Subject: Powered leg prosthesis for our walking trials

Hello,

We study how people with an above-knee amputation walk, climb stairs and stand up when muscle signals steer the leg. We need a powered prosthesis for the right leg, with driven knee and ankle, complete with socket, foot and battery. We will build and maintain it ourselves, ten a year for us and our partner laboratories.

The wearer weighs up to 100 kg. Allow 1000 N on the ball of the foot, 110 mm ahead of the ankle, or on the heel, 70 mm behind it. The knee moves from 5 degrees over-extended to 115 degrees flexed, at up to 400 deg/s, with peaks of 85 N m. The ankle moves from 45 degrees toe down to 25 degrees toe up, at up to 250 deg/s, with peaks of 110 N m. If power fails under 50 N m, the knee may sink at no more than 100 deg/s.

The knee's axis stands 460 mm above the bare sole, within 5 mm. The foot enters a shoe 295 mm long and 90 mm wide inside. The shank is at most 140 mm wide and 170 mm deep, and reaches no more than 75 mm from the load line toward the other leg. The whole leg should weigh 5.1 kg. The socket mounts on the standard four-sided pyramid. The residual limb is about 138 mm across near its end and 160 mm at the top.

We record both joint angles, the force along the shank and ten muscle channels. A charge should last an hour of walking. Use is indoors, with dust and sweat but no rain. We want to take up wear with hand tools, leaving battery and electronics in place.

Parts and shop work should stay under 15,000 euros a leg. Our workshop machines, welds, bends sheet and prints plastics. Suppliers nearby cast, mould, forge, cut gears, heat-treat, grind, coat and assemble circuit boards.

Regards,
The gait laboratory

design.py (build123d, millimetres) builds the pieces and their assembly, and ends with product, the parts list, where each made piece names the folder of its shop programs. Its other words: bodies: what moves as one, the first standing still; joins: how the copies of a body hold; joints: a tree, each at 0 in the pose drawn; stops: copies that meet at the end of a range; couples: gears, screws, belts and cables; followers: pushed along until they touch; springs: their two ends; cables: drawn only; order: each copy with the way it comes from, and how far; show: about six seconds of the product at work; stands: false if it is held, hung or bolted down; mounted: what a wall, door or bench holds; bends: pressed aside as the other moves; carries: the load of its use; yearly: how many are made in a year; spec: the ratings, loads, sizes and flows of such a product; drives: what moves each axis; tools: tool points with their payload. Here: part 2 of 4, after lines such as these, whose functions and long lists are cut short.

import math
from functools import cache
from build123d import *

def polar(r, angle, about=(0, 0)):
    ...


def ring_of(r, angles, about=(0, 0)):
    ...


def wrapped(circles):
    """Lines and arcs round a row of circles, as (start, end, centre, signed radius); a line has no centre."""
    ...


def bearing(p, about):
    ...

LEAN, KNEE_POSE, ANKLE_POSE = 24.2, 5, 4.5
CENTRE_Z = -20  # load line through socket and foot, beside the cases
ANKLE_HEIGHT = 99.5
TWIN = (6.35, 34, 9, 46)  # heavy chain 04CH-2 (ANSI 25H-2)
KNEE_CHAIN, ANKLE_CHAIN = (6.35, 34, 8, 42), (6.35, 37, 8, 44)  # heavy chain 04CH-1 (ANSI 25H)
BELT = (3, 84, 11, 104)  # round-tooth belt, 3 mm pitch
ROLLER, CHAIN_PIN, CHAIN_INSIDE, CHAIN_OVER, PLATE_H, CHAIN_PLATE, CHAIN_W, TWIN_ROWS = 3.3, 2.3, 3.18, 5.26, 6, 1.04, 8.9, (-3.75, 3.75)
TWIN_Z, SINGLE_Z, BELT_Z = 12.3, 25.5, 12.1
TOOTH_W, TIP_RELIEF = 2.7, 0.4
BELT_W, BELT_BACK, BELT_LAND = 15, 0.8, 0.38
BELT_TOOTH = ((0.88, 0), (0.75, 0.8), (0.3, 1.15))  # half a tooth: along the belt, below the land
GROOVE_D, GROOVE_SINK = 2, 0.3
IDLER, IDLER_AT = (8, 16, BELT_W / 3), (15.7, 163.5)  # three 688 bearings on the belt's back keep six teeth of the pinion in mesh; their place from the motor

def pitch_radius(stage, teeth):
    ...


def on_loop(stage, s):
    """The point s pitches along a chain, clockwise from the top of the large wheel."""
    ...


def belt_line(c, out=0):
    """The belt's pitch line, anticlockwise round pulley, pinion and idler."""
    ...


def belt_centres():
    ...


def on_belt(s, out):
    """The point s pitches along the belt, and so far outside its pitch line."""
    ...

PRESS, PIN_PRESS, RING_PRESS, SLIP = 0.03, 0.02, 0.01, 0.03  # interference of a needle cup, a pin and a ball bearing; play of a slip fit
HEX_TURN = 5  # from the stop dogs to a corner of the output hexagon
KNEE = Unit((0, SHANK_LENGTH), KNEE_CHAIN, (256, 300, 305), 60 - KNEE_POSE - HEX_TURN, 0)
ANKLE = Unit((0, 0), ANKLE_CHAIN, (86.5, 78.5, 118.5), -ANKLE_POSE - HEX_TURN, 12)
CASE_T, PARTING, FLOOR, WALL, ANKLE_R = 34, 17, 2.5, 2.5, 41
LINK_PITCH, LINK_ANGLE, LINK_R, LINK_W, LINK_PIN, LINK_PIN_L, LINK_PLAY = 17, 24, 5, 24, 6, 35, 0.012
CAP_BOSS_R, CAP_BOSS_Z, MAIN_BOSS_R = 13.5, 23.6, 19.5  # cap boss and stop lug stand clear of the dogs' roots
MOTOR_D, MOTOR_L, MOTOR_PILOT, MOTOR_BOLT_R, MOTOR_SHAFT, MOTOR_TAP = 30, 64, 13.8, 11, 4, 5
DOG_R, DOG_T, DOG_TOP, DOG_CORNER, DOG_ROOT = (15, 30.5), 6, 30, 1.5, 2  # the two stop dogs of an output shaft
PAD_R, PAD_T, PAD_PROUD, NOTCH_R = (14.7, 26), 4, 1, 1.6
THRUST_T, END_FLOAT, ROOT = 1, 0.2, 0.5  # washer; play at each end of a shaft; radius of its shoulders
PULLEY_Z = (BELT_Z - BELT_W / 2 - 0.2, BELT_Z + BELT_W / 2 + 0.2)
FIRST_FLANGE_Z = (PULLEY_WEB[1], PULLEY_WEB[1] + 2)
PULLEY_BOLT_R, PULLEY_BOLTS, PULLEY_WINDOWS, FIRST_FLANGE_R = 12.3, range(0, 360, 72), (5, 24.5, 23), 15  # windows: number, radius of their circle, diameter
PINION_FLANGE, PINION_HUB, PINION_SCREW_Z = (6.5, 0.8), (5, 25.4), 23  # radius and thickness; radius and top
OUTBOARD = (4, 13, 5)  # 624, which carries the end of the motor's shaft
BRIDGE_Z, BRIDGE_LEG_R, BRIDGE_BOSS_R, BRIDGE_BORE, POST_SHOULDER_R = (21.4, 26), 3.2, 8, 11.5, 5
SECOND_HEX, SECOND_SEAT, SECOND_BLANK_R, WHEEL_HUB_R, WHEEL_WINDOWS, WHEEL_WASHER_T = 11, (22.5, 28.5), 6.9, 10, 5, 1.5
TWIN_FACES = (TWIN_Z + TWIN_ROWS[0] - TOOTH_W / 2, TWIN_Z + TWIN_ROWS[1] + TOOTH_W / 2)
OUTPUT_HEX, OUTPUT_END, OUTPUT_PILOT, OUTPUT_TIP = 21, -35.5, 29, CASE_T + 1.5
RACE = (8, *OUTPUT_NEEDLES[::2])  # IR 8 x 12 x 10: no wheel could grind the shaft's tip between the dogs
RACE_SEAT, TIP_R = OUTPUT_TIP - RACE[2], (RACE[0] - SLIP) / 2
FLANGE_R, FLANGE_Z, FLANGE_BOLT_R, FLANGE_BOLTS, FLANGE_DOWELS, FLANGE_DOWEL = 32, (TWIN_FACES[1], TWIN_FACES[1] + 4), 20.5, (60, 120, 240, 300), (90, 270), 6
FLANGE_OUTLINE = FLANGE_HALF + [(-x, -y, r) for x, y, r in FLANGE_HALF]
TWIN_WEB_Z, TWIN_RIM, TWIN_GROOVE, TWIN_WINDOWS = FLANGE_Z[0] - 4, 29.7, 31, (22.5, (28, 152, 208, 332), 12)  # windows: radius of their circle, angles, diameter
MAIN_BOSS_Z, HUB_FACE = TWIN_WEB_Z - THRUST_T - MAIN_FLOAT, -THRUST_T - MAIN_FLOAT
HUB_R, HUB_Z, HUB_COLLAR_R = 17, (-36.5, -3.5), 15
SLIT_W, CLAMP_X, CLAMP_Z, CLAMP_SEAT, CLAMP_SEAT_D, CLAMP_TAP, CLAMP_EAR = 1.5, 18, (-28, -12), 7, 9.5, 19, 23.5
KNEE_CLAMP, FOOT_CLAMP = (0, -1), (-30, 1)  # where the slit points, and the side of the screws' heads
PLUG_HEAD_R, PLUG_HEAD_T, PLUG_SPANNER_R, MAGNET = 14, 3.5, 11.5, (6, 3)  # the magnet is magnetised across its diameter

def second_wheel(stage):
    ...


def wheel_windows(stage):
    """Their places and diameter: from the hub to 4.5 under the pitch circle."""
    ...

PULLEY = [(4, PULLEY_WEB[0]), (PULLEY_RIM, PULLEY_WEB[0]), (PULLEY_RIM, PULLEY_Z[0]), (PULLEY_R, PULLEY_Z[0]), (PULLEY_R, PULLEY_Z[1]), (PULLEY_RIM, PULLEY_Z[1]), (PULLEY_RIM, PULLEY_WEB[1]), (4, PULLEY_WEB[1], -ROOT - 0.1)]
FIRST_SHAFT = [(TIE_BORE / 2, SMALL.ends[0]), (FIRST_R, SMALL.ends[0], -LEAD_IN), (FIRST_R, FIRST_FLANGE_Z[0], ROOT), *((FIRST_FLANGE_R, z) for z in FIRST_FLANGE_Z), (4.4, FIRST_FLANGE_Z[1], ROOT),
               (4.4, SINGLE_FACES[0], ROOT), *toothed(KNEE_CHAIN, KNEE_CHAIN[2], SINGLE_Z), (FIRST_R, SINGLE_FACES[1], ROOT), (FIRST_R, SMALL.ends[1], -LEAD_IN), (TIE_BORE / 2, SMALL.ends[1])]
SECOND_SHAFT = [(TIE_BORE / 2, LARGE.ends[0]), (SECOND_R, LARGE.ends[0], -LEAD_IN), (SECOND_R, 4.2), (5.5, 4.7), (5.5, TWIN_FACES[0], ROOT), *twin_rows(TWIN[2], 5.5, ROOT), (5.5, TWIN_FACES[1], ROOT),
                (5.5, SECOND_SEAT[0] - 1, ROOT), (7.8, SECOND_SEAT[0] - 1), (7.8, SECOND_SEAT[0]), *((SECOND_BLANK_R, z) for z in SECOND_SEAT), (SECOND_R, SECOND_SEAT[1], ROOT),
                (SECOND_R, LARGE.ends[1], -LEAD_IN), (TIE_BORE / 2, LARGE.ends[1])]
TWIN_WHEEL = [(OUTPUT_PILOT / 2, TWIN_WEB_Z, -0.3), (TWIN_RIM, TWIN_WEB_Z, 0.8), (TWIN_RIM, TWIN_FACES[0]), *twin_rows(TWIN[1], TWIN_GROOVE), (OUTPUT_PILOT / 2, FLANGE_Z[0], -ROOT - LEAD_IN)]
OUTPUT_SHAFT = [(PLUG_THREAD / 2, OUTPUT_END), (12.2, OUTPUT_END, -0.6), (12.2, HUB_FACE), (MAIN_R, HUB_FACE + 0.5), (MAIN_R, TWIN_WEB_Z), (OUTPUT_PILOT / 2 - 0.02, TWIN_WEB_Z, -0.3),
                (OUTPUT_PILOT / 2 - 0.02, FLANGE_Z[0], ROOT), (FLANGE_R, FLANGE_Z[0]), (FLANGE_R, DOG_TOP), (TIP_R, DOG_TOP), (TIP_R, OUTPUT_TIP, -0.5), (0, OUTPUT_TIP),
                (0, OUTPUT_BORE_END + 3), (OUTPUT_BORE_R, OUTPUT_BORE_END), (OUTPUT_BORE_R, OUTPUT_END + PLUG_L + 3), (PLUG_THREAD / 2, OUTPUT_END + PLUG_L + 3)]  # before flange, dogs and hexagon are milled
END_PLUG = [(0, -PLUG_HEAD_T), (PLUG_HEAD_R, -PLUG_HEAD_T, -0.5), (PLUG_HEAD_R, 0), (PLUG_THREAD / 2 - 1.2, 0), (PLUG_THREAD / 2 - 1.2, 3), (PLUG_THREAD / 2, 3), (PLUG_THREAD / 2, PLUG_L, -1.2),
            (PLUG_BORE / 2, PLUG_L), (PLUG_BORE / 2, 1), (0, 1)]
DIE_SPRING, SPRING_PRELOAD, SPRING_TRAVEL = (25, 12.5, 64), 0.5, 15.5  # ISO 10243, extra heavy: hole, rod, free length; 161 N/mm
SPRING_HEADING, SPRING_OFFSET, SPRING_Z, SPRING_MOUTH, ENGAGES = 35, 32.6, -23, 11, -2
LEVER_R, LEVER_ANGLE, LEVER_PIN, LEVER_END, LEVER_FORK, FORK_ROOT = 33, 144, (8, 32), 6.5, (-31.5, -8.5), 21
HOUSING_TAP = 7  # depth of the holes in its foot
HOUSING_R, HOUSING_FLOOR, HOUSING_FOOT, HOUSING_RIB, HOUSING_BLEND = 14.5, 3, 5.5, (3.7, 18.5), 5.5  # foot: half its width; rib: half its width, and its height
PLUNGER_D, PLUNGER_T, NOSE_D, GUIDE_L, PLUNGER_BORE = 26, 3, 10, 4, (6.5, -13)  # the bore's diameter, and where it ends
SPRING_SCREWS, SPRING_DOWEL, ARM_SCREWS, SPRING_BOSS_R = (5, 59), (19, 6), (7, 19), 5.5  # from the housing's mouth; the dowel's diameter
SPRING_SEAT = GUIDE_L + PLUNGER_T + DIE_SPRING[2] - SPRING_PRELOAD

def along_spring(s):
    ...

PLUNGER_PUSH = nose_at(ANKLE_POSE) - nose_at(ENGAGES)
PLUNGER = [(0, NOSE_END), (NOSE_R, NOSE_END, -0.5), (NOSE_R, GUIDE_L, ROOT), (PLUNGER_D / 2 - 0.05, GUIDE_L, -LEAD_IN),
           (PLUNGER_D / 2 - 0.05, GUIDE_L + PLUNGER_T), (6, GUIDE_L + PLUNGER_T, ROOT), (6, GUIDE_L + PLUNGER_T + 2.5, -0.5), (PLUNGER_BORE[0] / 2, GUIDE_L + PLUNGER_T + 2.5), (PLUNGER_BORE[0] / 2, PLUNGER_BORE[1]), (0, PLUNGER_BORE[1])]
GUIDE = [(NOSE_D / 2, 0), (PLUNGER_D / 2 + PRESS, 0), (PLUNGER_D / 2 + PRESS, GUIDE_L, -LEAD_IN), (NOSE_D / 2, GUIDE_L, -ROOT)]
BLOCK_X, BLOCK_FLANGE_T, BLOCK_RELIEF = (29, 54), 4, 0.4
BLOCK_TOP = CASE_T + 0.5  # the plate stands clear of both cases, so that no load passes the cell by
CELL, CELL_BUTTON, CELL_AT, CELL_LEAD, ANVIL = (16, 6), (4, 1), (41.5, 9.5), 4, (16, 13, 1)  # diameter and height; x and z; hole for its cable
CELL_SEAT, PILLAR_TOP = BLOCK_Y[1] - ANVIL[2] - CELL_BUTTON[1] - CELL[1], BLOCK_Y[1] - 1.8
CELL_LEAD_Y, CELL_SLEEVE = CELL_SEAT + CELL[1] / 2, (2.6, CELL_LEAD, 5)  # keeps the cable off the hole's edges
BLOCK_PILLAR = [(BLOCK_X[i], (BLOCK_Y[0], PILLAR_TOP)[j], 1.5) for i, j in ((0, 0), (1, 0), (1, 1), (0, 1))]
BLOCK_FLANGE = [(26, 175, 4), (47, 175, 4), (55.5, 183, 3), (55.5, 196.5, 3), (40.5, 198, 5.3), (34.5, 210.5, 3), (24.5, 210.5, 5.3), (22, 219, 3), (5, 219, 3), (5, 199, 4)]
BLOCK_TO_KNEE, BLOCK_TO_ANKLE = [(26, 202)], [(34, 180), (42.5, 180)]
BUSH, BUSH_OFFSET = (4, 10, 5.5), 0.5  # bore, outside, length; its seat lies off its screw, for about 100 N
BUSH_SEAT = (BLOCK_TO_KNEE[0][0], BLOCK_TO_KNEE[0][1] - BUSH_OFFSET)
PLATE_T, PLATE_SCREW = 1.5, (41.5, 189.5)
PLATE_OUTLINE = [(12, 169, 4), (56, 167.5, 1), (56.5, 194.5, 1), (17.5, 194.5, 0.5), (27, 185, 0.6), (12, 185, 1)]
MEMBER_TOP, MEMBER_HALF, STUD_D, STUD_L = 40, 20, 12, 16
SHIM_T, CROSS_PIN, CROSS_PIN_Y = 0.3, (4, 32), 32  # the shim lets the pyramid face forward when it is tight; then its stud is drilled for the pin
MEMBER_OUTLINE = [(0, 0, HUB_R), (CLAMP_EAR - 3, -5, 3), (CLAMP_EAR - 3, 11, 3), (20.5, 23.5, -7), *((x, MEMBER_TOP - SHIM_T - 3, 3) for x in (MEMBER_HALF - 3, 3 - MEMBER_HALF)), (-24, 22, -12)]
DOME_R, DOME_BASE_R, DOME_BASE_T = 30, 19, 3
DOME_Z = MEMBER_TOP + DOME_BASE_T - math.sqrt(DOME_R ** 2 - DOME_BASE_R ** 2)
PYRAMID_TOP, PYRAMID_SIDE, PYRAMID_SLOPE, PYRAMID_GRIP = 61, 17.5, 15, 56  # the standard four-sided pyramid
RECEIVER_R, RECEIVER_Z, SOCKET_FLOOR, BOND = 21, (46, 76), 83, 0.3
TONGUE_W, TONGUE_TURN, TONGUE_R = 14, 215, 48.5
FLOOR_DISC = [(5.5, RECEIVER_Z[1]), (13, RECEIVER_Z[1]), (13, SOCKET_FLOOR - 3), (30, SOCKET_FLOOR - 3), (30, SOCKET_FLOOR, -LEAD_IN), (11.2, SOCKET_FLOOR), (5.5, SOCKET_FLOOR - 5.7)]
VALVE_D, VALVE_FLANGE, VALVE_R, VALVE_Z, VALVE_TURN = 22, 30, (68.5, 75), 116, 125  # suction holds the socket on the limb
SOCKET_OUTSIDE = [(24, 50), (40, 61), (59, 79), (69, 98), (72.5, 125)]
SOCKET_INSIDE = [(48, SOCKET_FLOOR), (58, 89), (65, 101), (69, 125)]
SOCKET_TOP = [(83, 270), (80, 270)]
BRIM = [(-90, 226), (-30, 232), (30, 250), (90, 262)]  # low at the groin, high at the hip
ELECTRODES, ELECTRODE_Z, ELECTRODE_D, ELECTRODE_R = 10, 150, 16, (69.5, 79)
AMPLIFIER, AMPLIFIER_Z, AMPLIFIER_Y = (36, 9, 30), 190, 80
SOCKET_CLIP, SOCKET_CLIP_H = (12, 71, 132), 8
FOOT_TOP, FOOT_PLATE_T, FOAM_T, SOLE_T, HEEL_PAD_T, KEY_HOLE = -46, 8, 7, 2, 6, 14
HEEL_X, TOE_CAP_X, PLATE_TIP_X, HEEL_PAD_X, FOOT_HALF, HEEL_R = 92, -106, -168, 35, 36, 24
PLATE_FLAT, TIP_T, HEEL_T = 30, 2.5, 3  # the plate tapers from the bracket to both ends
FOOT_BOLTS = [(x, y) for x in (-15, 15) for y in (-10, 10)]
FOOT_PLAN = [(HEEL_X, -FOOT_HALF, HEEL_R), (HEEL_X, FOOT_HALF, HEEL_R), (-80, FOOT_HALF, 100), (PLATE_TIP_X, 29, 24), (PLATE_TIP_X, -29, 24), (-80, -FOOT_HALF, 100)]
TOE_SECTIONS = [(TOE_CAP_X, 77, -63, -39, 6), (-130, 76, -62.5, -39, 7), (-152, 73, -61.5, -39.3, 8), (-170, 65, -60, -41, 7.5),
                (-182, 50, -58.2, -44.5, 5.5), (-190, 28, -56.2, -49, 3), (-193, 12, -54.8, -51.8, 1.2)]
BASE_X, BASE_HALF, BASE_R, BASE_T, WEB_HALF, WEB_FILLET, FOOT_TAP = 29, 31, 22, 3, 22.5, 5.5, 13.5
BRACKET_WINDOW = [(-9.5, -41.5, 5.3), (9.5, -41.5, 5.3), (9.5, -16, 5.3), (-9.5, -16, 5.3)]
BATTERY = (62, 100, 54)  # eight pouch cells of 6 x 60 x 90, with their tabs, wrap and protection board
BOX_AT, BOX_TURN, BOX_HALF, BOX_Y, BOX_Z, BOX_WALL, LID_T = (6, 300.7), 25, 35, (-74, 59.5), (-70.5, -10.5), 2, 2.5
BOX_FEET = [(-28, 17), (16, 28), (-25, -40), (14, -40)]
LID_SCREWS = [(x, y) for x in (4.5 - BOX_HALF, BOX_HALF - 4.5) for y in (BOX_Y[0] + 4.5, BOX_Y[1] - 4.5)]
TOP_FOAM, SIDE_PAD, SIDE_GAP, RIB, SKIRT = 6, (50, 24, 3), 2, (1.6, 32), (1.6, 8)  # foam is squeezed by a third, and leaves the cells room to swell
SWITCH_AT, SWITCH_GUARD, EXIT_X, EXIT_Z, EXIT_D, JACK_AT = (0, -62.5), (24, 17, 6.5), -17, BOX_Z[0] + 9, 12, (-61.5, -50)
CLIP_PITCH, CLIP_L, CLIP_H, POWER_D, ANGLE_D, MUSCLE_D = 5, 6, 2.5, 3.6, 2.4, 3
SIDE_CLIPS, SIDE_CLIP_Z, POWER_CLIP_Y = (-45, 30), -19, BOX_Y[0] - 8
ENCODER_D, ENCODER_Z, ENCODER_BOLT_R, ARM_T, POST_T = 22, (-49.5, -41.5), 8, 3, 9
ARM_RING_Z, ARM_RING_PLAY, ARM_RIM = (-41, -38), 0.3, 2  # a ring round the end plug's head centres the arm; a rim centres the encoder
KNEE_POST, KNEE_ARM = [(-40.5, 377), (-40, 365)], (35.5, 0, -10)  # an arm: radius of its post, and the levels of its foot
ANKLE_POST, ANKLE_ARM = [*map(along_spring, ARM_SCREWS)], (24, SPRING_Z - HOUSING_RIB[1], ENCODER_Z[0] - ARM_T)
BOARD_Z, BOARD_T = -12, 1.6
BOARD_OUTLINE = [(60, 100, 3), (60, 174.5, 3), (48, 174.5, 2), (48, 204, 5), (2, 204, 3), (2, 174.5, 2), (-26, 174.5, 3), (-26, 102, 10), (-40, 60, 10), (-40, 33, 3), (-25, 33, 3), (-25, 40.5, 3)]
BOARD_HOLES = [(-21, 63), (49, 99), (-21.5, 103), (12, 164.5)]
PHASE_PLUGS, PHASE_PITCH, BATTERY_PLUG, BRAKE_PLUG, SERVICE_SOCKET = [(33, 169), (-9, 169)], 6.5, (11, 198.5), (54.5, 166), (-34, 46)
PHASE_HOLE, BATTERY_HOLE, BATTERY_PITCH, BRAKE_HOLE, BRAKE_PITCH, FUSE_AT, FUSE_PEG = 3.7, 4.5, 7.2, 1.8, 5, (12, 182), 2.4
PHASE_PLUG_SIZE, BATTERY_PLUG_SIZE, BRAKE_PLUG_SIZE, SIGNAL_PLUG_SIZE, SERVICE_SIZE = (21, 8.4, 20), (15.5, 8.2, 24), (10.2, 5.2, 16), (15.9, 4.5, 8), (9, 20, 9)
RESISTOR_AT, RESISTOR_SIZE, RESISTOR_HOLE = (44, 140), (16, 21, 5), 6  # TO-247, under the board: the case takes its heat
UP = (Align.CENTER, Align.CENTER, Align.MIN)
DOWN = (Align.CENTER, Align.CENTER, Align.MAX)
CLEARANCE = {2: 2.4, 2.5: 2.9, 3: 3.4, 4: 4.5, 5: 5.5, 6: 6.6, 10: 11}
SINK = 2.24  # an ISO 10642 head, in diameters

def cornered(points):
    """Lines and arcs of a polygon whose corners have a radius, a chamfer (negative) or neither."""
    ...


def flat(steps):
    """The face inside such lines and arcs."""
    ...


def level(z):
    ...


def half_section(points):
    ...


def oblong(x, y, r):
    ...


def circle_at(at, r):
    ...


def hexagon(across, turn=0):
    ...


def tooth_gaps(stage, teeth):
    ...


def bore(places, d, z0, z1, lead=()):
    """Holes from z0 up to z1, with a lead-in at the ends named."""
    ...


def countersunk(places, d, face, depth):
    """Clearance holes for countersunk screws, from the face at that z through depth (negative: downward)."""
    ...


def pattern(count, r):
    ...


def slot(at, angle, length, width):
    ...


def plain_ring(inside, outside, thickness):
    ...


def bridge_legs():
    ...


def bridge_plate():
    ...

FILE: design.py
def make_motor_bridge():
    """Stands on the motor's two screws and the idler's post, and carries the outer end of the motor's shaft; x along the belt's line."""
    post, (under, over) = [polar(*IDLER_AT)], BRIDGE_Z
    with BuildPart() as bridge:
        extrude(level(under) * bridge_plate(), over - under)
        add([*bore([(0, 0)], 2 * BRIDGE_BOSS_R, over, over + OUTBOARD[2]), *bore(bridge_legs(), 2 * BRIDGE_LEG_R, FLOOR, under), *bore(post, IDLER[0] - SLIP, FLOOR, under)])
        add(bore(post, 2 * POST_SHOULDER_R, BELT_Z + BELT_W / 2, under))
        add([*bore([(0, 0)], BRIDGE_BORE, under, over), *bore(bridge_legs(), CLEARANCE[3], FLOOR, over)], mode=Mode.SUBTRACT)
        add(bore([(0, 0)], OUTBOARD[1] - RING_PRESS, over, over + OUTBOARD[2], [over + OUTBOARD[2]]), mode=Mode.SUBTRACT)
    return bridge.part


# ---- Wheels and shafts, at the heights that they have in the case
def groove_places(teeth):
    return ring_of(pitch_radius(BELT, teeth) - BELT_LAND - GROOVE_SINK, [k * 360 / teeth for k in range(teeth)])


def make_pulley():
    with BuildPart() as pulley:
        revolve(half_section(PULLEY), Axis.Z)
        add([*bore(groove_places(BELT[1]), GROOVE_D, *PULLEY_Z), *bore(pattern(*PULLEY_WINDOWS[:2]), PULLEY_WINDOWS[2], *PULLEY_Z),
             *bore(ring_of(PULLEY_BOLT_R, PULLEY_BOLTS), 3, *PULLEY_Z)], mode=Mode.SUBTRACT)
    return pulley.part


def make_first_shaft():
    with BuildPart() as shaft:
        revolve(half_section(FIRST_SHAFT), Axis.Z)
        extrude(level(SINGLE_Z) * tooth_gaps(KNEE_CHAIN, KNEE_CHAIN[2]), TOOTH_W, both=True, mode=Mode.SUBTRACT)
        add(bore(ring_of(PULLEY_BOLT_R, PULLEY_BOLTS), CLEARANCE[3], *FIRST_FLANGE_Z), mode=Mode.SUBTRACT)
    return shaft.part


def hexagon_flats(across, turn=0):
    return Face(Wire.make_circle(across), [Wire.make_polygon(hexagon(across, turn))])


def make_second_shaft():
    with BuildPart() as flats:
        extrude(level(SECOND_SEAT[0]) * hexagon_flats(SECOND_HEX - 0.1), SECOND_SEAT[1] - SECOND_SEAT[0], dir=(0, 0, 1))
        fillet(flats.edges().group_by(Axis.Z)[0].filter_by(GeomType.LINE), ROOT)
    with BuildPart() as shaft:
        revolve(half_section(SECOND_SHAFT), Axis.Z)
        extrude(level(TWIN_Z) * tooth_gaps(TWIN, TWIN[2]), 2 * TOOTH_W, both=True, mode=Mode.SUBTRACT)
        add(flats.part, mode=Mode.SUBTRACT)
    return shaft.part


def second_sprocket(stage):
    with BuildPart() as wheel:
        revolve(half_section(second_wheel(stage)), Axis.Z)
        extrude(level(SINGLE_Z) * tooth_gaps(stage, stage[1]), TOOTH_W, both=True, mode=Mode.SUBTRACT)
        extrude(flat(cornered(hexagon(SECOND_HEX))), CASE_T, mode=Mode.SUBTRACT)
        add(bore(*wheel_windows(stage), *SECOND_SEAT), mode=Mode.SUBTRACT)
    return wheel.part


def make_knee_sprocket():
    return second_sprocket(KNEE_CHAIN)


def make_ankle_sprocket():
    return second_sprocket(ANKLE_CHAIN)


def make_twin_wheel():
    with BuildPart() as wheel:
        revolve(half_section(TWIN_WHEEL), Axis.Z)
        extrude(level(TWIN_Z) * tooth_gaps(TWIN, TWIN[1]), 2 * TOOTH_W, both=True, mode=Mode.SUBTRACT)
        add([*bore(ring_of(FLANGE_BOLT_R, FLANGE_BOLTS), 4, *TWIN_FACES), *bore(ring_of(FLANGE_BOLT_R, FLANGE_DOWELS), FLANGE_DOWEL - PIN_PRESS, *TWIN_FACES),
             *bore(ring_of(*TWIN_WINDOWS[:2]), TWIN_WINDOWS[2], *TWIN_FACES)], mode=Mode.SUBTRACT)
    return wheel.part


def dogs():
    return [Pos(way * sum(DOG_R) / 2, 0) * oblong((DOG_R[1] - DOG_R[0]) / 2, DOG_T / 2, DOG_CORNER) for way in (-1, 1)]


def make_output_shaft():
    under, over = FLANGE_Z
    with BuildPart() as clearing:
        revolve(half_section([(RACE[1] / 2, over), (FLANGE_R + 2 * DOG_ROOT, over), (FLANGE_R + 2 * DOG_ROOT, DOG_TOP), (TIP_R, DOG_TOP), (TIP_R, RACE_SEAT, ROOT), (RACE[1] / 2, RACE_SEAT)]), Axis.Z)
        for dog in dogs():
            extrude(level(over) * dog, DOG_TOP - over, mode=Mode.SUBTRACT)
        fillet(clearing.edges().group_by(Axis.Z)[0], DOG_ROOT)
    with BuildPart() as shaft:
        revolve(half_section(OUTPUT_SHAFT), Axis.Z)
        add(clearing.part, mode=Mode.SUBTRACT)
        extrude(level(under) * Face(Wire.make_circle(FLANGE_R + 2), [flat(wrapped(FLANGE_OUTLINE)).outer_wire()]), DOG_TOP - under, dir=(0, 0, 1), mode=Mode.SUBTRACT)
        extrude(level(OUTPUT_END) * hexagon_flats(OUTPUT_HEX - 0.06, HEX_TURN), HUB_FACE - OUTPUT_END, dir=(0, 0, 1), mode=Mode.SUBTRACT)
        add([*countersunk(ring_of(FLANGE_BOLT_R, FLANGE_BOLTS), 4, over, under - over), *bore(ring_of(FLANGE_BOLT_R, FLANGE_DOWELS), FLANGE_DOWEL, under, over)], mode=Mode.SUBTRACT)
    return shaft.part


def make_end_plug():
    """Draws a hub against the shaft's shoulder, and carries the encoder's magnet; M18 x 1.5."""
    with BuildPart() as plug:
        revolve(half_section(END_PLUG), Axis.Z)
        add([*bore([(0, 0)], MAGNET[0] + 0.1, -PLUG_HEAD_T, MAGNET[1] - PLUG_HEAD_T), *bore(ring_of(PLUG_SPANNER_R, (0, 180)), 3, -PLUG_HEAD_T, 0)], mode=Mode.SUBTRACT)
    return plug.part


def make_stop_pad():
    with BuildPart() as pad:
        extrude(oblong((PAD_R[1] - PAD_R[0]) / 2 - 0.05, PAD_T / 2, NOTCH_R), CASE_T - FLOOR - CAP_BOSS_Z)
    return pad.part

# ---- Ankle spring: z along it from the housing's mouth, y toward the case
def housing_section():
    (rib, height), r = HOUSING_RIB, HOUSING_BLEND
    side = [(rib, -height, 0), (rib + r, 0.5 - height, -r), (0, 0, HOUSING_R), (HOUSING_FOOT + r, 17, -r), (HOUSING_FOOT, -SPRING_Z, 0)]
    return flat(wrapped([*side, *((-x, y, r) for x, y, r in side[::-1])]))


def into_housing(y, s):
    """z points into the housing from its foot or its rib."""
    return Pos(0, y, s) * Rot(math.copysign(90, y), 0, 0)


def make_spring_housing():
    with BuildPart() as housing:
        extrude(housing_section(), SPRING_SEAT + HOUSING_FLOOR)
        add(bore([(0, 0)], DIE_SPRING[0], 0, SPRING_SEAT), mode=Mode.SUBTRACT)
        add(bore([(0, 0)], PLUNGER_D, 0, GUIDE_L + PLUNGER_T + SPRING_TRAVEL, [0]), mode=Mode.SUBTRACT)
        add([*(into_housing(-SPRING_Z, s) * bore([(0, 0)], 4, 0, HOUSING_TAP)[0] for s in SPRING_SCREWS), into_housing(-SPRING_Z, SPRING_DOWEL[0]) * bore([(0, 0)], SPRING_DOWEL[1] + LINK_PLAY, 0, HOUSING_TAP)[0],
             *(into_housing(-HOUSING_RIB[1], s) * bore([(0, 0)], 3, 0, 8)[0] for s in ARM_SCREWS)], mode=Mode.SUBTRACT)
    return housing.part


def make_plunger():
    with BuildPart() as plunger:
        revolve(half_section(PLUNGER), Axis.Z)
    return plunger.part


def make_plunger_guide():
    with BuildPart() as guide:
        revolve(half_section(GUIDE), Axis.Z)
    return guide.part


# ---- Load sensor: two wide parallel links take bending and twist, the cell only the force across them
def make_link():
    with BuildPart() as link:
        extrude(slot((LINK_PITCH / 2, 0), 0, LINK_PITCH, 2 * LINK_R), LINK_W)
        add(bore([(0, 0), (LINK_PITCH, 0)], LINK_PIN + LINK_PLAY, 0, LINK_W, [LINK_W]), mode=Mode.SUBTRACT)
    return link.part


def cell_place():
    """On the floor of the cell's pocket; z up the shank."""
    return Pos(CELL_AT[0], CELL_SEAT, CELL_AT[1]) * Rot(-90, 0, 0)


def block_relief():
    return flat(cornered([(-10, PILLAR_TOP), (70, PILLAR_TOP), (70, 235), (-10, 235)]))


def make_load_block():
    with BuildPart() as block:
        extrude(flat(cornered(BLOCK_FLANGE)), -BLOCK_FLANGE_T)
        extrude(block_relief(), -BLOCK_RELIEF, mode=Mode.SUBTRACT)
        extrude(flat(cornered(BLOCK_PILLAR)), BLOCK_TOP)
        add([cell_place() * bore([(0, 0)], CELL[0] + 0.2, 0, CELL[1] + 1)[0], *bore([PLATE_SCREW], 3, BLOCK_TOP - 6, BLOCK_TOP),
             *bore(BLOCK_TO_ANKLE, CLEARANCE[3], -BLOCK_FLANGE_T, 0), *bore([BUSH_SEAT], BUSH[1], -BLOCK_FLANGE_T, 0)], mode=Mode.SUBTRACT)
        add(bore([(CELL_AT[0], CELL_LEAD_Y)], CELL_LEAD, -BLOCK_FLANGE_T, CELL_AT[1]), mode=Mode.SUBTRACT)
    return block.part


def make_anvil():
    """Hard strip on the knee case, above the cell's button."""
    return make_block(ANVIL, 1)


def make_preload_bush():
    return plain_ring(*BUSH)


def make_block_plate():
    with BuildPart() as plate:
        extrude(flat(cornered(PLATE_OUTLINE)), PLATE_T)
        add(bore([PLATE_SCREW], CLEARANCE[3], 0, PLATE_T), mode=Mode.SUBTRACT)
    return plate.part


# ---- Knee member and foot bracket, on the output hexagons
def across(y):
    """The plane square to a limb at that height: z along the limb, y outward, its origin on the load line."""
    return Plane((0, y, CENTRE_Z), x_dir=(1, 0, 0), z_dir=(0, 1, 0))


def hub_collar():
    return level(HUB_Z[1]) * circle_at((0, 0), HUB_COLLAR_R)


def hub_bore():
    return level(1) * flat(cornered(hexagon(OUTPUT_HEX)))


def clamp_places(turn, side):
    """The clamp screws' seats; z points out along each."""
    return [Rot(0, 0, turn) * Pos(CLAMP_X, side * CLAMP_SEAT, z) * Rot(-90 * side, 0, 0) for z in CLAMP_Z]


def split_hub(turn, side):
    """The slit, and the holes of its screws."""
    slit = Solid.extrude(level(1) * flat(cornered([(x, y * SLIT_W / 2) for x, y in ((0, -1), (30, -1), (30, 1), (0, 1))])), (0, 0, HUB_Z[0] - 2))
    hole = Solid.revolve(half_section([(0, -CLAMP_SEAT - CLAMP_TAP), (2.5, -CLAMP_SEAT - CLAMP_TAP), (2.5, -CLAMP_SEAT), (CLEARANCE[5] / 2, -CLAMP_SEAT), (CLEARANCE[5] / 2, 0),
                                       (CLAMP_SEAT_D / 2, 0), (CLAMP_SEAT_D / 2, 10), (0, 10)]), 360, Axis.Z)
    return [Rot(0, 0, turn) * slit, *(place * hole for place in clamp_places(turn, side))]


def make_knee_member():
    with BuildPart() as member:
        extrude(level(HUB_Z[0]) * flat(wrapped(MEMBER_OUTLINE)), HUB_Z[1] - HUB_Z[0])
        extrude(hub_collar(), HUB_FACE - HUB_Z[1])
        extrude(hub_bore(), HUB_Z[0] - 2, mode=Mode.SUBTRACT)
        add([across(MEMBER_TOP) * hole for hole in bore([(0, 0)], STUD_D, -STUD_L - 3, 0)], mode=Mode.SUBTRACT)
        for cut in (*bore([(0, CROSS_PIN_Y)], CROSS_PIN[0] - PIN_PRESS, *HUB_Z), *split_hub(*KNEE_CLAMP)):
            add(cut, mode=Mode.SUBTRACT)
    return member.part


def make_pyramid_shim():
    return plain_ring(STUD_D + 0.5, HUB_Z[1] - HUB_Z[0], SHIM_T)


def web_outline(half, under):
    """The bracket from the side: its hub with the clamp's ear and the spring's lever, and flanks that blend into the base, which reaches to +-half and down to under."""
    top, blend = FOOT_TOP + BASE_T, WEB_HALF + 4.5
    lever = [(*polar(23, LEVER_ANGLE - 32), -WEB_FILLET), (*polar(LEVER_R, LEVER_ANGLE), LEVER_END), (*polar(23, LEVER_ANGLE + 32), -WEB_FILLET)]
    return flat(wrapped([(0, 0, HUB_R), *lever, (-blend, top + WEB_FILLET, -WEB_FILLET), (-half, top, 0), (-half, under, 0), (half, under, 0), (half, top, 0),
                         (blend, top + WEB_FILLET, -WEB_FILLET), (*polar(5, FOOT_CLAMP[0] + 90, polar(CLAMP_EAR - 3, FOOT_CLAMP[0])), 3)]))


def lever_fork():
    """The room between the lever's cheeks."""
    return Rot(0, 0, LEVER_ANGLE) * Pos(FORK_ROOT + 12, 0) * oblong(12, 12, 0)


def base_outline():
    return oblong(BASE_X, BASE_HALF, BASE_R)


def make_foot_bracket():
    with BuildPart() as bracket:
        extrude(level(HUB_Z[0]) * web_outline(WEB_HALF + 5, FOOT_TOP), HUB_Z[1] - HUB_Z[0])
        extrude(across(FOOT_TOP) * base_outline(), BASE_T)
        extrude(hub_collar(), HUB_FACE - HUB_Z[1])
        extrude(hub_bore(), HUB_Z[0] - 2, mode=Mode.SUBTRACT)
        extrude(level(HUB_Z[0]) * flat(cornered(BRACKET_WINDOW)), HUB_Z[1] - HUB_Z[0], mode=Mode.SUBTRACT)
        extrude(level(LEVER_FORK[0]) * lever_fork(), LEVER_FORK[1] - LEVER_FORK[0], mode=Mode.SUBTRACT)
        add([across(FOOT_TOP) * hole for hole in bore(FOOT_BOLTS, 6, 0, FOOT_TAP)], mode=Mode.SUBTRACT)
        for cut in (*bore([polar(LEVER_R, LEVER_ANGLE)], LEVER_PIN[0] - PIN_PRESS, *HUB_Z), *split_hub(*FOOT_CLAMP)):
            add(cut, mode=Mode.SUBTRACT)
    return bracket.part


# ---- Foot: x toward the heel, z up from the ankle axis
def foot_between(x0, x1):
    """The foot's plan between two stations."""
    return flat(cornered(FOOT_PLAN)).intersect(flat(cornered([(x0, -50), (x1, -50), (x1, 50), (x0, 50)]))).faces()[0]


PLATE_TAPER = [(PLATE_TIP_X, TIP_T), (-PLATE_FLAT, FOOT_PLATE_T), (PLATE_FLAT, FOOT_PLATE_T), (HEEL_X, HEEL_T)]


def tapered_plate():
    with BuildPart() as plate:
        extrude(flat(cornered(FOOT_PLAN)), FOOT_PLATE_T)
        extrude(Plane.XZ * flat(cornered([*PLATE_TAPER, (HEEL_X, 10), (PLATE_TIP_X, 10)])), FOOT_HALF + 1, both=True, mode=Mode.SUBTRACT)
    return plate.part


def make_foot_plate():
    with BuildPart() as plate:
        add(tapered_plate())
        add(countersunk(FOOT_BOLTS, 6, 0, FOOT_PLATE_T), mode=Mode.SUBTRACT)
    return plate.part


def sole_layer(thickness):
    with BuildPart() as layer:
        extrude(foot_between(TOE_CAP_X, HEEL_X + 1), thickness, dir=(0, 0, 1))
        add(bore(FOOT_BOLTS, KEY_HOLE, 0, thickness), mode=Mode.SUBTRACT)  # the foot's screws come out through these
    return layer.part


def make_midsole():
    return sole_layer(FOAM_T)


def make_sole():
    return sole_layer(SOLE_T)


def make_heel_pad():
    with BuildPart() as pad:
        extrude(foot_between(HEEL_PAD_X, HEEL_X + 1), HEEL_PAD_T, dir=(0, 0, 1))
    return pad.part


def toe_outside():
    with BuildPart() as toe:
        for x, width, low, high, r in TOE_SECTIONS:
            with BuildSketch(Plane.YZ.offset(x)):
                with Locations((0, (low + high) / 2)):
                    RectangleRounded(width, high - low, r)
        loft()
    return toe.part


def make_toe_cap():
    with BuildPart() as cap:
        add(toe_outside())
        add(Pos(0, 0, FOOT_TOP - FOOT_PLATE_T) * tapered_plate(), mode=Mode.SUBTRACT)
    return cap.part


# ---- Socket and adapters: z along the thigh from the knee axis, y outward
def grip_places():
    """The four set screws: z points out along each, from where it bears on the pyramid."""
    r = PYRAMID_SIDE / 2 - (PYRAMID_TOP - PYRAMID_GRIP) * math.tan(math.radians(PYRAMID_SLOPE))
    return [Rot(0, 0, a) * Pos(r, 0, PYRAMID_GRIP) * Rot(0, 90 + PYRAMID_SLOPE, 0) for a in range(0, 360, 90)]


def dome_section():
    rim, top = (DOME_BASE_R, MEMBER_TOP + DOME_BASE_T), (0, DOME_Z + DOME_R)
    foot, edge = (0, MEMBER_TOP), (DOME_BASE_R, MEMBER_TOP)
    return Plane.XZ * flat([(foot, edge, None, 0), (edge, rim, None, 0), (rim, top, (0, DOME_Z), DOME_R), (top, foot, None, 0)])


def make_pyramid():
    with BuildPart() as pyramid:
        revolve(dome_section(), Axis.Z)
        with BuildSketch(level(PYRAMID_TOP)):
            Rectangle(PYRAMID_SIDE, PYRAMID_SIDE)
        extrude(amount=-14, taper=PYRAMID_SLOPE)
        add(bore([(0, 0)], STUD_D, MEMBER_TOP - STUD_L, MEMBER_TOP))
        with Locations((0, 0, CROSS_PIN_Y)):
            Cylinder(CROSS_PIN[0] / 2, 2 * STUD_D, rotation=(90, 0, 0), mode=Mode.SUBTRACT)
    return pyramid.part


def tongue(side, width):
    return Rot(0, 0, TONGUE_TURN) * Solid.extrude(Plane.XZ.offset(-width / 2) * flat(cornered(side)), (0, -width, 0))


def make_receiver():
    prong = [(19, RECEIVER_Z[0] + 0.5), (25.5, 49.5, 6), (41, 60, 20), (TONGUE_R, 66.5), (TONGUE_R, RECEIVER_Z[1]), (19, RECEIVER_Z[1])]
    with BuildPart() as receiver:
        revolve(half_section([(0, RECEIVER_Z[0]), (RECEIVER_R, RECEIVER_Z[0], 1), (RECEIVER_R, RECEIVER_Z[1], -0.5), (0, RECEIVER_Z[1])]), Axis.Z)
        add(tongue(prong, TONGUE_W))
        revolve(dome_section(), Axis.Z, mode=Mode.SUBTRACT)
        with BuildSketch(level(RECEIVER_Z[0])):
            RectangleRounded(22, 22, 3)
        extrude(amount=PYRAMID_TOP + 1.5 - RECEIVER_Z[0], mode=Mode.SUBTRACT)
        add([place * bore([(0, 0)], 8, 0, 40)[0] for place in grip_places()], mode=Mode.SUBTRACT)
        add(bore([(0, 0)], 10, PYRAMID_TOP, RECEIVER_Z[1]), mode=Mode.SUBTRACT)
    return receiver.part


def cable_clip(diameters, height):
    """Cables along y snap into it side by side, at that height; it grips their sheaths."""
    with BuildPart() as clip:
        Box(CLIP_PITCH * len(diameters) + 2, CLIP_L, height + 2, align=UP)
        for k, d in enumerate(diameters):
            with Locations((CLIP_PITCH * (k - (len(diameters) - 1) / 2), 0, height)):
                Cylinder(d / 2, CLIP_L, rotation=(90, 0, 0), mode=Mode.SUBTRACT)
                Box(0.7 * d, CLIP_L, 2, align=UP, mode=Mode.SUBTRACT)
    return clip.part


def electrode_places():
    return [Rot(0, 0, 90 + k * 360 / ELECTRODES) * Pos(ELECTRODE_R[0], 0, ELECTRODE_Z) * Rot(0, 90, 0) for k in range(ELECTRODES)]


def valve_place():
    """On its seat outside the socket; z points out."""
    return Rot(0, 0, VALVE_TURN) * Pos(VALVE_R[1], 0, VALVE_Z) * Rot(0, 90, 0)


def make_floor_disc():
    with BuildPart() as disc:
        revolve(half_section(FLOOR_DISC), Axis.Z)
    return disc.part


def make_socket():
    with BuildPart() as socket:
        with BuildSketch(Plane.XZ):
            with BuildLine():
                Spline(*SOCKET_OUTSIDE)
                Spline(*SOCKET_INSIDE)
                Polyline(SOCKET_OUTSIDE[-1], *SOCKET_TOP, SOCKET_INSIDE[-1])
                Polyline(SOCKET_INSIDE[0], (0, SOCKET_FLOOR), (0, RECEIVER_Z[1]), (RECEIVER_R + BOND, RECEIVER_Z[1]), (RECEIVER_R + BOND, SOCKET_OUTSIDE[0][1]), SOCKET_OUTSIDE[0])
            make_face()
        revolve(axis=Axis.Z)
        with BuildSketch(Plane.YZ):  # the brim
            with BuildLine():
                Spline(*BRIM)
                Polyline(BRIM[0], (BRIM[0][0], 280), (BRIM[-1][0], 280), BRIM[-1])
            make_face()
        extrude(amount=100, both=True, mode=Mode.SUBTRACT)
        with Locations((0, AMPLIFIER_Y - 2.5, AMPLIFIER_Z)):  # pad for the amplifier
            Box(AMPLIFIER[0] - 12, 5, AMPLIFIER[2])
        add(Pos(*SOCKET_CLIP) * Rot(-90, 0, 0) * cable_clip([MUSCLE_D], SOCKET_CLIP_H))
        add(tongue([(r, RECEIVER_Z[k]) for r, k in ((15, 0), (TONGUE_R + BOND, 0), (TONGUE_R + BOND, 1), (15, 1))], TONGUE_W + 2 * BOND), mode=Mode.SUBTRACT)
        add(valve_place() * bore([(0, 0)], VALVE_FLANGE, VALVE_R[0] - VALVE_R[1] + 0.5, 0)[0])
        add(valve_place() * bore([(0, 0)], VALVE_D + 0.4, -14, 1)[0], mode=Mode.SUBTRACT)
        add([place * bore([(0, 0)], 9, 0, 40)[0] for place in grip_places()], mode=Mode.SUBTRACT)
        add([place * bore([(0, 0)], ELECTRODE_D + 0.4, -5, 12)[0] for place in electrode_places()], mode=Mode.SUBTRACT)
        for r, z in (FLOOR_DISC[1], FLOOR_DISC[3]):
            add(bore([(0, 0)], 2 * (r + BOND), z, SOCKET_FLOOR), mode=Mode.SUBTRACT)
    return socket.part


# ---- Battery box and encoder arms
def box_outline(inset=0):
    x, (y0, y1), r = BOX_HALF - inset, BOX_Y, 4.5 - inset
    return flat(cornered([(-x, y0 + inset, r), (x, y0 + inset, r), (x, y1 - inset, r), (-x, y1 - inset, r)]))


def exit_notch(width):
    """In the lower wall, open to the lid: the pack's leads are laid in with their grommet."""
    return Plane.XZ.offset(-BOX_Y[0]) * flat(cornered([(EXIT_X + x * width / 2, z) for x, z in ((-1, BOX_Z[0]), (1, BOX_Z[0]), (1, EXIT_Z), (-1, EXIT_Z))]))


def exit_place():
    return Pos(EXIT_X, BOX_Y[0], EXIT_Z) * Rot(90, 0, 0)


def jack_place():
    return Pos(BOX_HALF, *JACK_AT) * Rot(0, 90, 0)


def make_battery_box():
    floor = BOX_Z[1] - BOX_WALL
    with BuildPart() as box:
        extrude(level(BOX_Z[0]) * box_outline(), BOX_Z[1] - BOX_Z[0])
        extrude(level(BOX_Z[0]) * box_outline(BOX_WALL), floor - BOX_Z[0], mode=Mode.SUBTRACT)
        add([*bore(BOX_FEET, 10, BOX_Z[1], 0), *bore(LID_SCREWS, 8, BOX_Z[0], BOX_Z[0] + 11)])
        for y in (-1, 1):  # ribs at the ends of the pack
            with Locations((0, y * (BATTERY[1] / 2 + SIDE_GAP + RIB[0] / 2), floor)):
                Box(2 * BOX_HALF - BOX_WALL, *RIB, align=DOWN)
        add([*bore(BOX_FEET, CLEARANCE[3], floor, 0), *bore(LID_SCREWS, 4, BOX_Z[0], BOX_Z[0] + 8)], mode=Mode.SUBTRACT)
        add(bore(BOX_FEET, 6.4, floor, -4), mode=Mode.SUBTRACT)
        extrude(exit_notch(EXIT_D), BOX_WALL, dir=(0, 1, 0), mode=Mode.SUBTRACT)
        add([exit_place() * bore([(0, 0)], EXIT_D, -BOX_WALL, 0)[0], jack_place() * bore([(0, 0)], 8.2, -BOX_WALL, 0)[0]], mode=Mode.SUBTRACT)
        with Locations((EXIT_X, BOX_Y[0], EXIT_Z + 10)):  # shelf for the clip of the pack's leads
            Box(2 * CLIP_PITCH + 2, BOX_Y[0] - POWER_CLIP_Y + CLIP_L / 2, 6, align=(Align.CENTER, Align.MAX, Align.MIN))
        add(Pos(EXIT_X, POWER_CLIP_Y, EXIT_Z + 10) * Rot(0, 180, 0) * cable_clip([POWER_D] * 2, 10))
        add([Pos(-BOX_HALF, y, SIDE_CLIP_Z) * Rot(0, -90, 0) * cable_clip([MUSCLE_D, ANGLE_D], CLIP_H) for y in SIDE_CLIPS])
    return box.part


def make_battery_lid():
    outside = BOX_Z[0] - LID_T
    with BuildPart() as lid:
        extrude(level(BOX_Z[0]) * box_outline(), -LID_T)
        fillet(lid.edges().group_by(Axis.Z)[0], 1.2)
        with BuildSketch(level(outside)):  # a collar stands higher than the rocker, so that no knock reaches it
            with Locations(SWITCH_AT):
                RectangleRounded(SWITCH_GUARD[0] + 3.2, SWITCH_GUARD[1] + 3.2, 3)
                RectangleRounded(*SWITCH_GUARD[:2], 1.4, mode=Mode.SUBTRACT)
        extrude(amount=-SWITCH_GUARD[2])
        for x in (-1, 1):  # skirts, which stiffen it
            with Locations((x * (BATTERY[0] + SIDE_GAP - 0.2) / 2, (BOX_Y[0] + BOX_Y[1]) / 2, BOX_Z[0])):
                Box(SKIRT[0] - 0.2, BOX_Y[1] - BOX_Y[0] - 18, SKIRT[1], align=UP)
        extrude(exit_notch(EXIT_D - 0.5), BOX_WALL, dir=(0, 1, 0))  # closes the notch over the grommet
        add([exit_place() * bore([(0, 0)], EXIT_D, -BOX_WALL, 0)[0], *bore(LID_SCREWS, CLEARANCE[3], outside, BOX_Z[0])], mode=Mode.SUBTRACT)
        with Locations((*SWITCH_AT, BOX_Z[0])):  # cut-out of a 21 x 15 rocker switch, 19.2 x 13, with room for the printing
            Box(19.4, 13.2, LID_T, align=DOWN, mode=Mode.SUBTRACT)
    return lid.part


def make_battery_foam():
    with BuildPart() as foam:
        Box(BATTERY[0] - 12, BATTERY[1] - 20, TOP_FOAM, align=UP)
    return foam.part


def make_battery_pad():
    with BuildPart() as pad:
        Box(*SIDE_PAD, align=UP)
    return pad.part


def battery_pad_places():
    """On the walls and ribs round the pack; z points at it."""
    z = BOX_Z[1] - BOX_WALL - RIB[1] + SIDE_PAD[1] / 2
    return [Rot(0, 0, 90 * k) * Pos(0, BATTERY[1 - k % 2] / 2 + SIDE_GAP, z) * Rot(90, 0, 0) for k in range(4)]


def encoder_arm(unit, screws, post_r, foot, seat):
    """Reaches round the hub, and holds the encoder in front of the shaft's magnet."""
    feet = sorted(((x - unit.output[0], y - unit.output[1]) for x, y in screws), key=lambda p: bearing(p, (0, 0)))
    post, back = [(*polar(post_r, bearing(p, (0, 0))), POST_T / 2) for p in feet], ENCODER_Z[0] - ARM_T
    with BuildPart() as arm:
        extrude(level(foot) * flat(wrapped([post[0], *((*p, 5) for p in feet), post[1]])), seat - foot)
        extrude(level(back) * flat(wrapped(post)), max(foot, ARM_RING_Z[1]) - back)
        extrude(level(back) * flat(wrapped([(0, 0, ENCODER_D / 2 + 2), *post])), ARM_T + ARM_RIM)
        extrude(level(ARM_RING_Z[0]) * flat(wrapped([(0, 0, PLUG_HEAD_R + 2.5), *post])), ARM_RING_Z[1] - ARM_RING_Z[0])
        add([*bore([(0, 0)], 2 * PLUG_HEAD_R + ARM_RING_PLAY, *ARM_RING_Z, [ARM_RING_Z[1]]), *bore([(0, 0)], ENCODER_D + 0.2, ENCODER_Z[0], ENCODER_Z[0] + ARM_RIM), *bore(feet, CLEARANCE[3], seat, foot)], mode=Mode.SUBTRACT)
        add(bore(ring_of(ENCODER_BOLT_R, (0, 180)), CLEARANCE[2.5], back, ENCODER_Z[0]), mode=Mode.SUBTRACT)
    return arm.part


def make_knee_encoder_arm():
    return encoder_arm(KNEE, KNEE_POST, *KNEE_ARM)


def make_ankle_encoder_arm():
    return encoder_arm(ANKLE, ANKLE_POST, *ANKLE_ARM)


def make_board():
    """Parts side up, so that its y runs down the shank."""
    with BuildPart() as board:
        extrude(flat(cornered([(x, -y, r) for x, y, r in BOARD_OUTLINE])), BOARD_T)
        add(bore([(x, -y) for x, y in BOARD_HOLES], 3.2, 0, BOARD_T), mode=Mode.SUBTRACT)
        add([*bore([(x + k * PHASE_PITCH, -y) for x, y in PHASE_PLUGS for k in (-1, 0, 1)], PHASE_HOLE, 0, BOARD_T), *bore([(FUSE_AT[0], -FUSE_AT[1])], FUSE_PEG, 0, BOARD_T),
             *bore([(BATTERY_PLUG[0] + k * BATTERY_PITCH / 2, -BATTERY_PLUG[1]) for k in (-1, 1)], BATTERY_HOLE, 0, BOARD_T),
             *bore([(BRAKE_PLUG[0], k * BRAKE_PITCH / 2 - BRAKE_PLUG[1]) for k in (-1, 1)], BRAKE_HOLE, 0, BOARD_T)], mode=Mode.SUBTRACT)
    return board.part


# ---- Bought parts
def make_chain(stage, phase):
    rows, over, inside = TWIN_ROWS if stage == TWIN else (0,), CHAIN_OVER / 2, CHAIN_INSIDE / 2
    pins = [on_loop(stage, k + phase) for k in range(stage[3])]
    links = [flat(wrapped([(*p, PLATE_H / 2), (*q, PLATE_H / 2)])) for p, q in zip(pins, pins[1:] + pins[:1])]
    outer = [(rows[0] - over - CHAIN_PLATE, CHAIN_PLATE), (rows[-1] + over, CHAIN_PLATE), *[(rows[0] + over, rows[-1] - rows[0] - CHAIN_OVER)] * (len(rows) - 1)]
    inner = [(row + z, over - inside) for row in rows for z in (-over, inside)]
    with BuildPart() as chain:
        add([*(Solid.extrude(level(z) * link, (0, 0, t)) for plates, own in ((inner, links[::2]), (outer, links[1::2])) for z, t in plates for link in own),
             *(r for row in rows for r in bore(pins, ROLLER, row - inside, row + inside)), *bore(pins, CHAIN_PIN, rows[0] - CHAIN_W / 2, rows[-1] + CHAIN_W / 2)], clean=False)
    return chain.part


def make_belt(phase):
    tooth = [(-u, h) for u, h in BELT_TOOTH] + list(BELT_TOOTH[::-1])
    inside = [on_belt(k + phase + u / BELT[0], -BELT_LAND - h) for k in range(BELT[3]) for u, h in tooth]
    with BuildPart() as belt:
        extrude(Face(flat(belt_line(belt_centres(), BELT_BACK)).outer_wire(), [Wire.make_polygon(inside)]), BELT_W / 2, both=True)
    return belt.part


def make_motor_stator():
    with BuildPart() as stator:
        r, bush = MOTOR_D / 2, MOTOR_SHAFT / 2 + 0.03
        revolve(half_section([(0, -MOTOR_L), (r, -MOTOR_L, 1), (r, 0, -0.5), (MOTOR_PILOT / 2, 0), (MOTOR_PILOT / 2, 2), (bush, 2),
                              (bush, -6), (7.4, -6), (7.4, -52), (bush, -52), (bush, -58), (0, -58)]), Axis.Z)
        add(bore(ring_of(MOTOR_BOLT_R, range(0, 360, 90)), 3, -MOTOR_TAP, 0), mode=Mode.SUBTRACT)
    return stator.part

def make_motor_rotor():
    r, tip = MOTOR_SHAFT / 2, BRIDGE_Z[1] + OUTBOARD[2]
    with BuildPart() as rotor:
        revolve(half_section([(0, -57.9), (r, -57.9), (r, -51.9), (7, -51.9), (7, -6.1), (r, -6.1), (r, tip, -0.3), (0, tip)]), Axis.Z)
        with Locations((2.6, 0, PINION_SCREW_Z)):  # flat for the set screw
            Box(2, 4, 4, mode=Mode.SUBTRACT)
    return rotor.part


def make_pinion():
    r, hole, (z0, z1), (flange, t), (hub, top) = pitch_radius(BELT, BELT[2]) - BELT_LAND, (MOTOR_SHAFT + SLIP) / 2, PULLEY_Z, PINION_FLANGE, PINION_HUB
    with BuildPart() as pinion:
        revolve(half_section([(hole, z0 - t), (flange, z0 - t), (flange, z0), (r, z0), (r, z1), (flange, z1), (flange, z1 + t), (hub, z1 + t), (hub, top), (hole, top)]), Axis.Z)
        add(bore(groove_places(BELT[2]), GROOVE_D, z0, z1), mode=Mode.SUBTRACT)
        add(Pos(0, 0, PINION_SCREW_Z) * Rot(0, 90, 0) * bore([(0, 0)], 3, 0, 7)[0], mode=Mode.SUBTRACT)
    return pinion.part


def make_turned(section):
    with BuildPart() as piece:
        revolve(half_section(section), Axis.Z)
    return piece.part


def make_race():
    hole, r, width = RACE[0] / 2, RACE[1] / 2 - 0.005, RACE[2]
    return make_turned([(hole, 0, -ROOT), (r, 0, -0.3), (r, width, -0.3), (hole, width, -ROOT)])


def make_load_cell():
    (d, h), (button, rise) = CELL, CELL_BUTTON
    return make_turned([(0, 0), (d / 2, 0, -0.3), (d / 2, h, -0.5), (button / 2, h), (button / 2, h + rise, 0.6), (0, h + rise)])


def make_shoulder_screw():
    """4 x 6, M3: its shoulder seats on z = 0."""
    with BuildPart() as screw:
        revolve(half_section([(0, -7), (1.5, -7, -0.3), (1.5, -1.5), (1.1, -1.5), (1.1, 0), (2, 0), (2, 6), (3.5, 6), (3.5, 9, -0.3), (0, 9)]), Axis.Z)
        extrude(level(9) * flat(cornered(hexagon(2))), -1.5, mode=Mode.SUBTRACT)
    return screw.part


def make_die_spring():
    return plain_ring(DIE_SPRING[1] + 0.5, DIE_SPRING[0] - 0.5, DIE_SPRING[2] - SPRING_PRELOAD - PLUNGER_PUSH)


def make_valve():
    """One-way; its button lets air in, to take the socket off."""
    r, depth = VALVE_D / 2, VALVE_R[0] - VALVE_R[1]
    return make_turned([(0, depth), (r, depth, 0.8), (r, 0), (VALVE_FLANGE / 2, 0), (VALVE_FLANGE / 2, 2.5, 1), (9, 2.5), (9, 7, 1), (4, 7), (4, 9, 0.8), (0, 9)])


def make_jack():
    """5.5 x 2.1, M8 x 1; the panel's face is z = 0."""
    return make_turned([(0, -13), (3.25, -13), (3.25, -8), (4, -8), (4, 0), (5, 0), (5, 2, -0.3), (2.8, 2), (2.8, -7), (1, -7), (1, 1, 0.6), (0, 1)])


def make_jack_nut():
    with BuildPart() as nut:
        extrude(flat(cornered(hexagon(11))), 2)
        Cylinder(4, 2, align=UP, mode=Mode.SUBTRACT)
    return nut.part


def make_resistor():
    width, length, height = RESISTOR_SIZE
    with BuildPart() as resistor:
        with Locations((0, RESISTOR_HOLE - length / 2)):
            Box(*RESISTOR_SIZE, align=UP)
        with Locations(*((x, RESISTOR_HOLE - length, height / 2) for x in (-5, 5))):
            Box(1.5, 10, 0.8)
        Cylinder(1.8, height, align=UP, mode=Mode.SUBTRACT)
    return resistor.part


def make_o_ring(inner, cord):
    with BuildPart() as ring:
        Torus((inner + cord) / 2, cord / 2)
    return ring.part


def make_grommet():
    """12 x 8 for a 2 mm wall, which lies below z = 0."""
    r, flange, lip = EXIT_D / 2, 8, 2
    with BuildPart() as grommet:
        revolve(half_section([(4, -BOX_WALL - lip, 0.6), (flange, -BOX_WALL - lip, 1), (flange, -BOX_WALL), (r, -BOX_WALL), (r, 0), (flange, 0), (flange, lip, 1), (4, lip, 0.6)]), Axis.Z)
    return grommet.part


def bearing_rings(size):
    """A sealed ball bearing: its outer ring, and its inner ring with the balls."""
    d, outside, width = size
    middle, ball = (d + outside) / 4, (outside - d) / 10
    race = [(middle - ball, 0), (middle - ball, width / 4), (middle + ball, width / 2), (middle - ball, 3 * width / 4), (middle - ball, width)]
    with BuildPart() as outer:
        revolve(half_section([(outside / 2, 0, -0.3), (outside / 2, width, -0.3), *((r + 0.04, z) for r, z in race[::-1])]), Axis.Z)
    with BuildPart() as inner:
        revolve(half_section([(d / 2, 0, -0.3), *race, (d / 2, width, -0.3)]), Axis.Z)
    return outer.part, inner.part


def needle_bearing(size, count):
    """A drawn cup, and its cage of needles, about their middle."""
    d, outside, width = size
    wall = (outside - d) / 8
    middle = (d + 3 * wall) / 2
    with BuildPart() as cup:
        Cylinder(outside / 2, width)
        fillet(cup.edges().filter_by(GeomType.CIRCLE), 0.4)
        Cylinder(outside / 2 - wall, width - 2 * wall, mode=Mode.SUBTRACT)
        Cylinder(d / 2 + 0.3, width, mode=Mode.SUBTRACT)
    with BuildPart() as needles:
        Cylinder(middle + 0.75 * wall, width - 2 * wall - 0.2)
        Cylinder(middle - 0.6 * wall, width, mode=Mode.SUBTRACT)
        with PolarLocations(middle, count):
            Cylinder(1.5 * wall - 0.01, width - 2 * wall - 1.2)
    return cup.part, needles.part


def make_screw(standard, d, length):
    """ISO 4762 cap, 7380 button, 10642 countersunk or 4026 set screw, with its hexagon socket."""
    r, tip = d / 2, (d / 2, -length, -0.11 * d)
    head_r, key = {2: (1.9, 1.5), 2.5: (2.25, 2), 3: (2.75, 2.5)}.get(d, (0.75 * d, 0.8 * d))
    head, top, key = {4762: ([(r, 0), (head_r, 0), (head_r, d, -0.1 * d)], d, key),
                      7380: ([(r, 0), (0.95 * d, 0), (0.95 * d, 0.1 * d), (0.75 * d, 0.55 * d, 0.5 * d)], 0.55 * d, 0.66 * d),
                      10642: ([(r, r - SINK * r), (SINK * r, 0)], 0, 0.62 * d), 4026: ([(r, 0)], 0, 0.5 * d)}[standard]
    with BuildPart() as screw:
        revolve(half_section([(0, -length), tip, *head, (0, top)]), Axis.Z)
        extrude(level(top) * flat(cornered(hexagon(key))), -0.42 * d, mode=Mode.SUBTRACT)
    return screw.part


def make_insert():
    with BuildPart() as insert:
        Cylinder(2, 4, align=DOWN)
        Cylinder(1.5, 4, align=DOWN, mode=Mode.SUBTRACT)
    return insert.part


def make_dowel(d, length):
    with BuildPart() as pin:
        revolve(half_section([(0, 0), (d / 2, 0, -0.1 * d), (d / 2, length, -0.1 * d), (0, length)]), Axis.Z)
    return pin.part


def make_disc(d, height, edge=0.2):
    with BuildPart() as disc:
        revolve(half_section([(0, 0), (d / 2, 0, edge), (d / 2, height, edge), (0, height)]), Axis.Z)
    return disc.part


def make_block(size, r):
    with BuildPart() as block:
        with BuildSketch():
            RectangleRounded(size[0], size[1], r)
        extrude(amount=size[2])
    return block.part


def make_connector(size):
    """A board header with its keyed plug in it."""
    with BuildPart() as connector:
        with BuildSketch():
            Rectangle(size[0], size[1])
            chamfer(vertices().group_by(Axis.X)[0], size[1] / 4)
        extrude(amount=size[2])
        with Locations((0, size[1] / 2, size[2] * 0.6), (0, -size[1] / 2, size[2] * 0.6)):
            Box(size[0], 0.6, 0.6, mode=Mode.SUBTRACT)
    return connector.part


def make_service_socket():
    with BuildPart() as socket:  # 2 x 5 box header
        Box(*SERVICE_SIZE, align=UP)
        with Locations((0, 0, 2.5)):
            Box(SERVICE_SIZE[0] - 2.4, SERVICE_SIZE[1] - 2.4, SERVICE_SIZE[2], align=UP, mode=Mode.SUBTRACT)
            with GridLocations(2.54, 2.54, 2, 5):
                Box(0.64, 0.64, 6, align=UP)
    return socket.part


def make_standoff():
    with BuildPart() as standoff:
        Cylinder(0.59 * 5.5, -BOARD_Z, align=UP)
        chamfer(standoff.edges().filter_by(GeomType.CIRCLE), 0.44)
        extrude(flat(cornered(hexagon(5.5, 30))), -BOARD_Z, mode=Mode.INTERSECT)
        add(bore([(0, 0)], 3, -BOARD_Z - 6, -BOARD_Z), mode=Mode.SUBTRACT)
        revolve(half_section([(0, -6), (1.5, -6, -0.3), (1.5, -0.75), (1.175, -0.75), (1.175, 0), (0, 0)]), Axis.Z)
    return standoff.part


def make_encoder():
    with BuildPart() as encoder:
        add(make_disc(ENCODER_D, ENCODER_Z[1] - ENCODER_Z[0], 0.6))
        add(bore(ring_of(ENCODER_BOLT_R, (0, 180)), 2.5, 0, 6), mode=Mode.SUBTRACT)
    return encoder.part


def make_switch():
    with BuildPart() as switch:
        Box(21, 15, 2, align=UP)
        Box(19, 12.7, 11, align=DOWN)
        for x in (-1, 1):  # barbs, which catch under the lid
            extrude(Plane.XZ * flat(cornered([(x * 9.4, -LID_T - 0.05), (x * 10.1, -LID_T - 0.05), (x * 9.4, -8)])), 3, both=True)
        with GridLocations(7, 0, 2, 1):
            Box(0.8, 4.8, 17, align=DOWN)
        extrude(Plane.XZ * flat(cornered([(-8.3, 2), (8.3, 2), (8.3, 5), (-8.3, 3)])), 5, both=True)
    return switch.part


# ---- Frames
SHANK = Pos(0, CENTRE_Z, ANKLE_HEIGHT) * Rot(0, LEAN, 0) * Rot(90, 0, 0)
THIGH = SHANK * Pos(*KNEE.output) * Rot(0, 0, -KNEE_POSE)
FOOT = SHANK * Rot(0, 0, -ANKLE_POSE)
ALONG_THIGH, UNDER_ANKLE = THIGH * across(0).location, FOOT * across(0).location
BOX = SHANK * Pos(*BOX_AT) * Rot(0, 0, BOX_TURN)
SPRING = SHANK * Plane((*along_spring(0), SPRING_Z), x_dir=(*polar(1, SPRING_HEADING + 90), 0), z_dir=(*polar(1, SPRING_HEADING), 0)).location
HEEL_SLOPE = math.degrees(math.atan2(FOOT_PLATE_T - HEEL_T, HEEL_X - PLATE_FLAT))
HEEL = UNDER_ANKLE * Pos(PLATE_FLAT, 0, FOOT_TOP) * Rot(0, HEEL_SLOPE, 0) * Pos(-PLATE_FLAT, 0, 0)
CLAMPS = [limb * place for limb, clamp in ((THIGH, KNEE_CLAMP), (FOOT, FOOT_CLAMP)) for place in clamp_places(*clamp)]
FLIP = Rot(180, 0, 0)
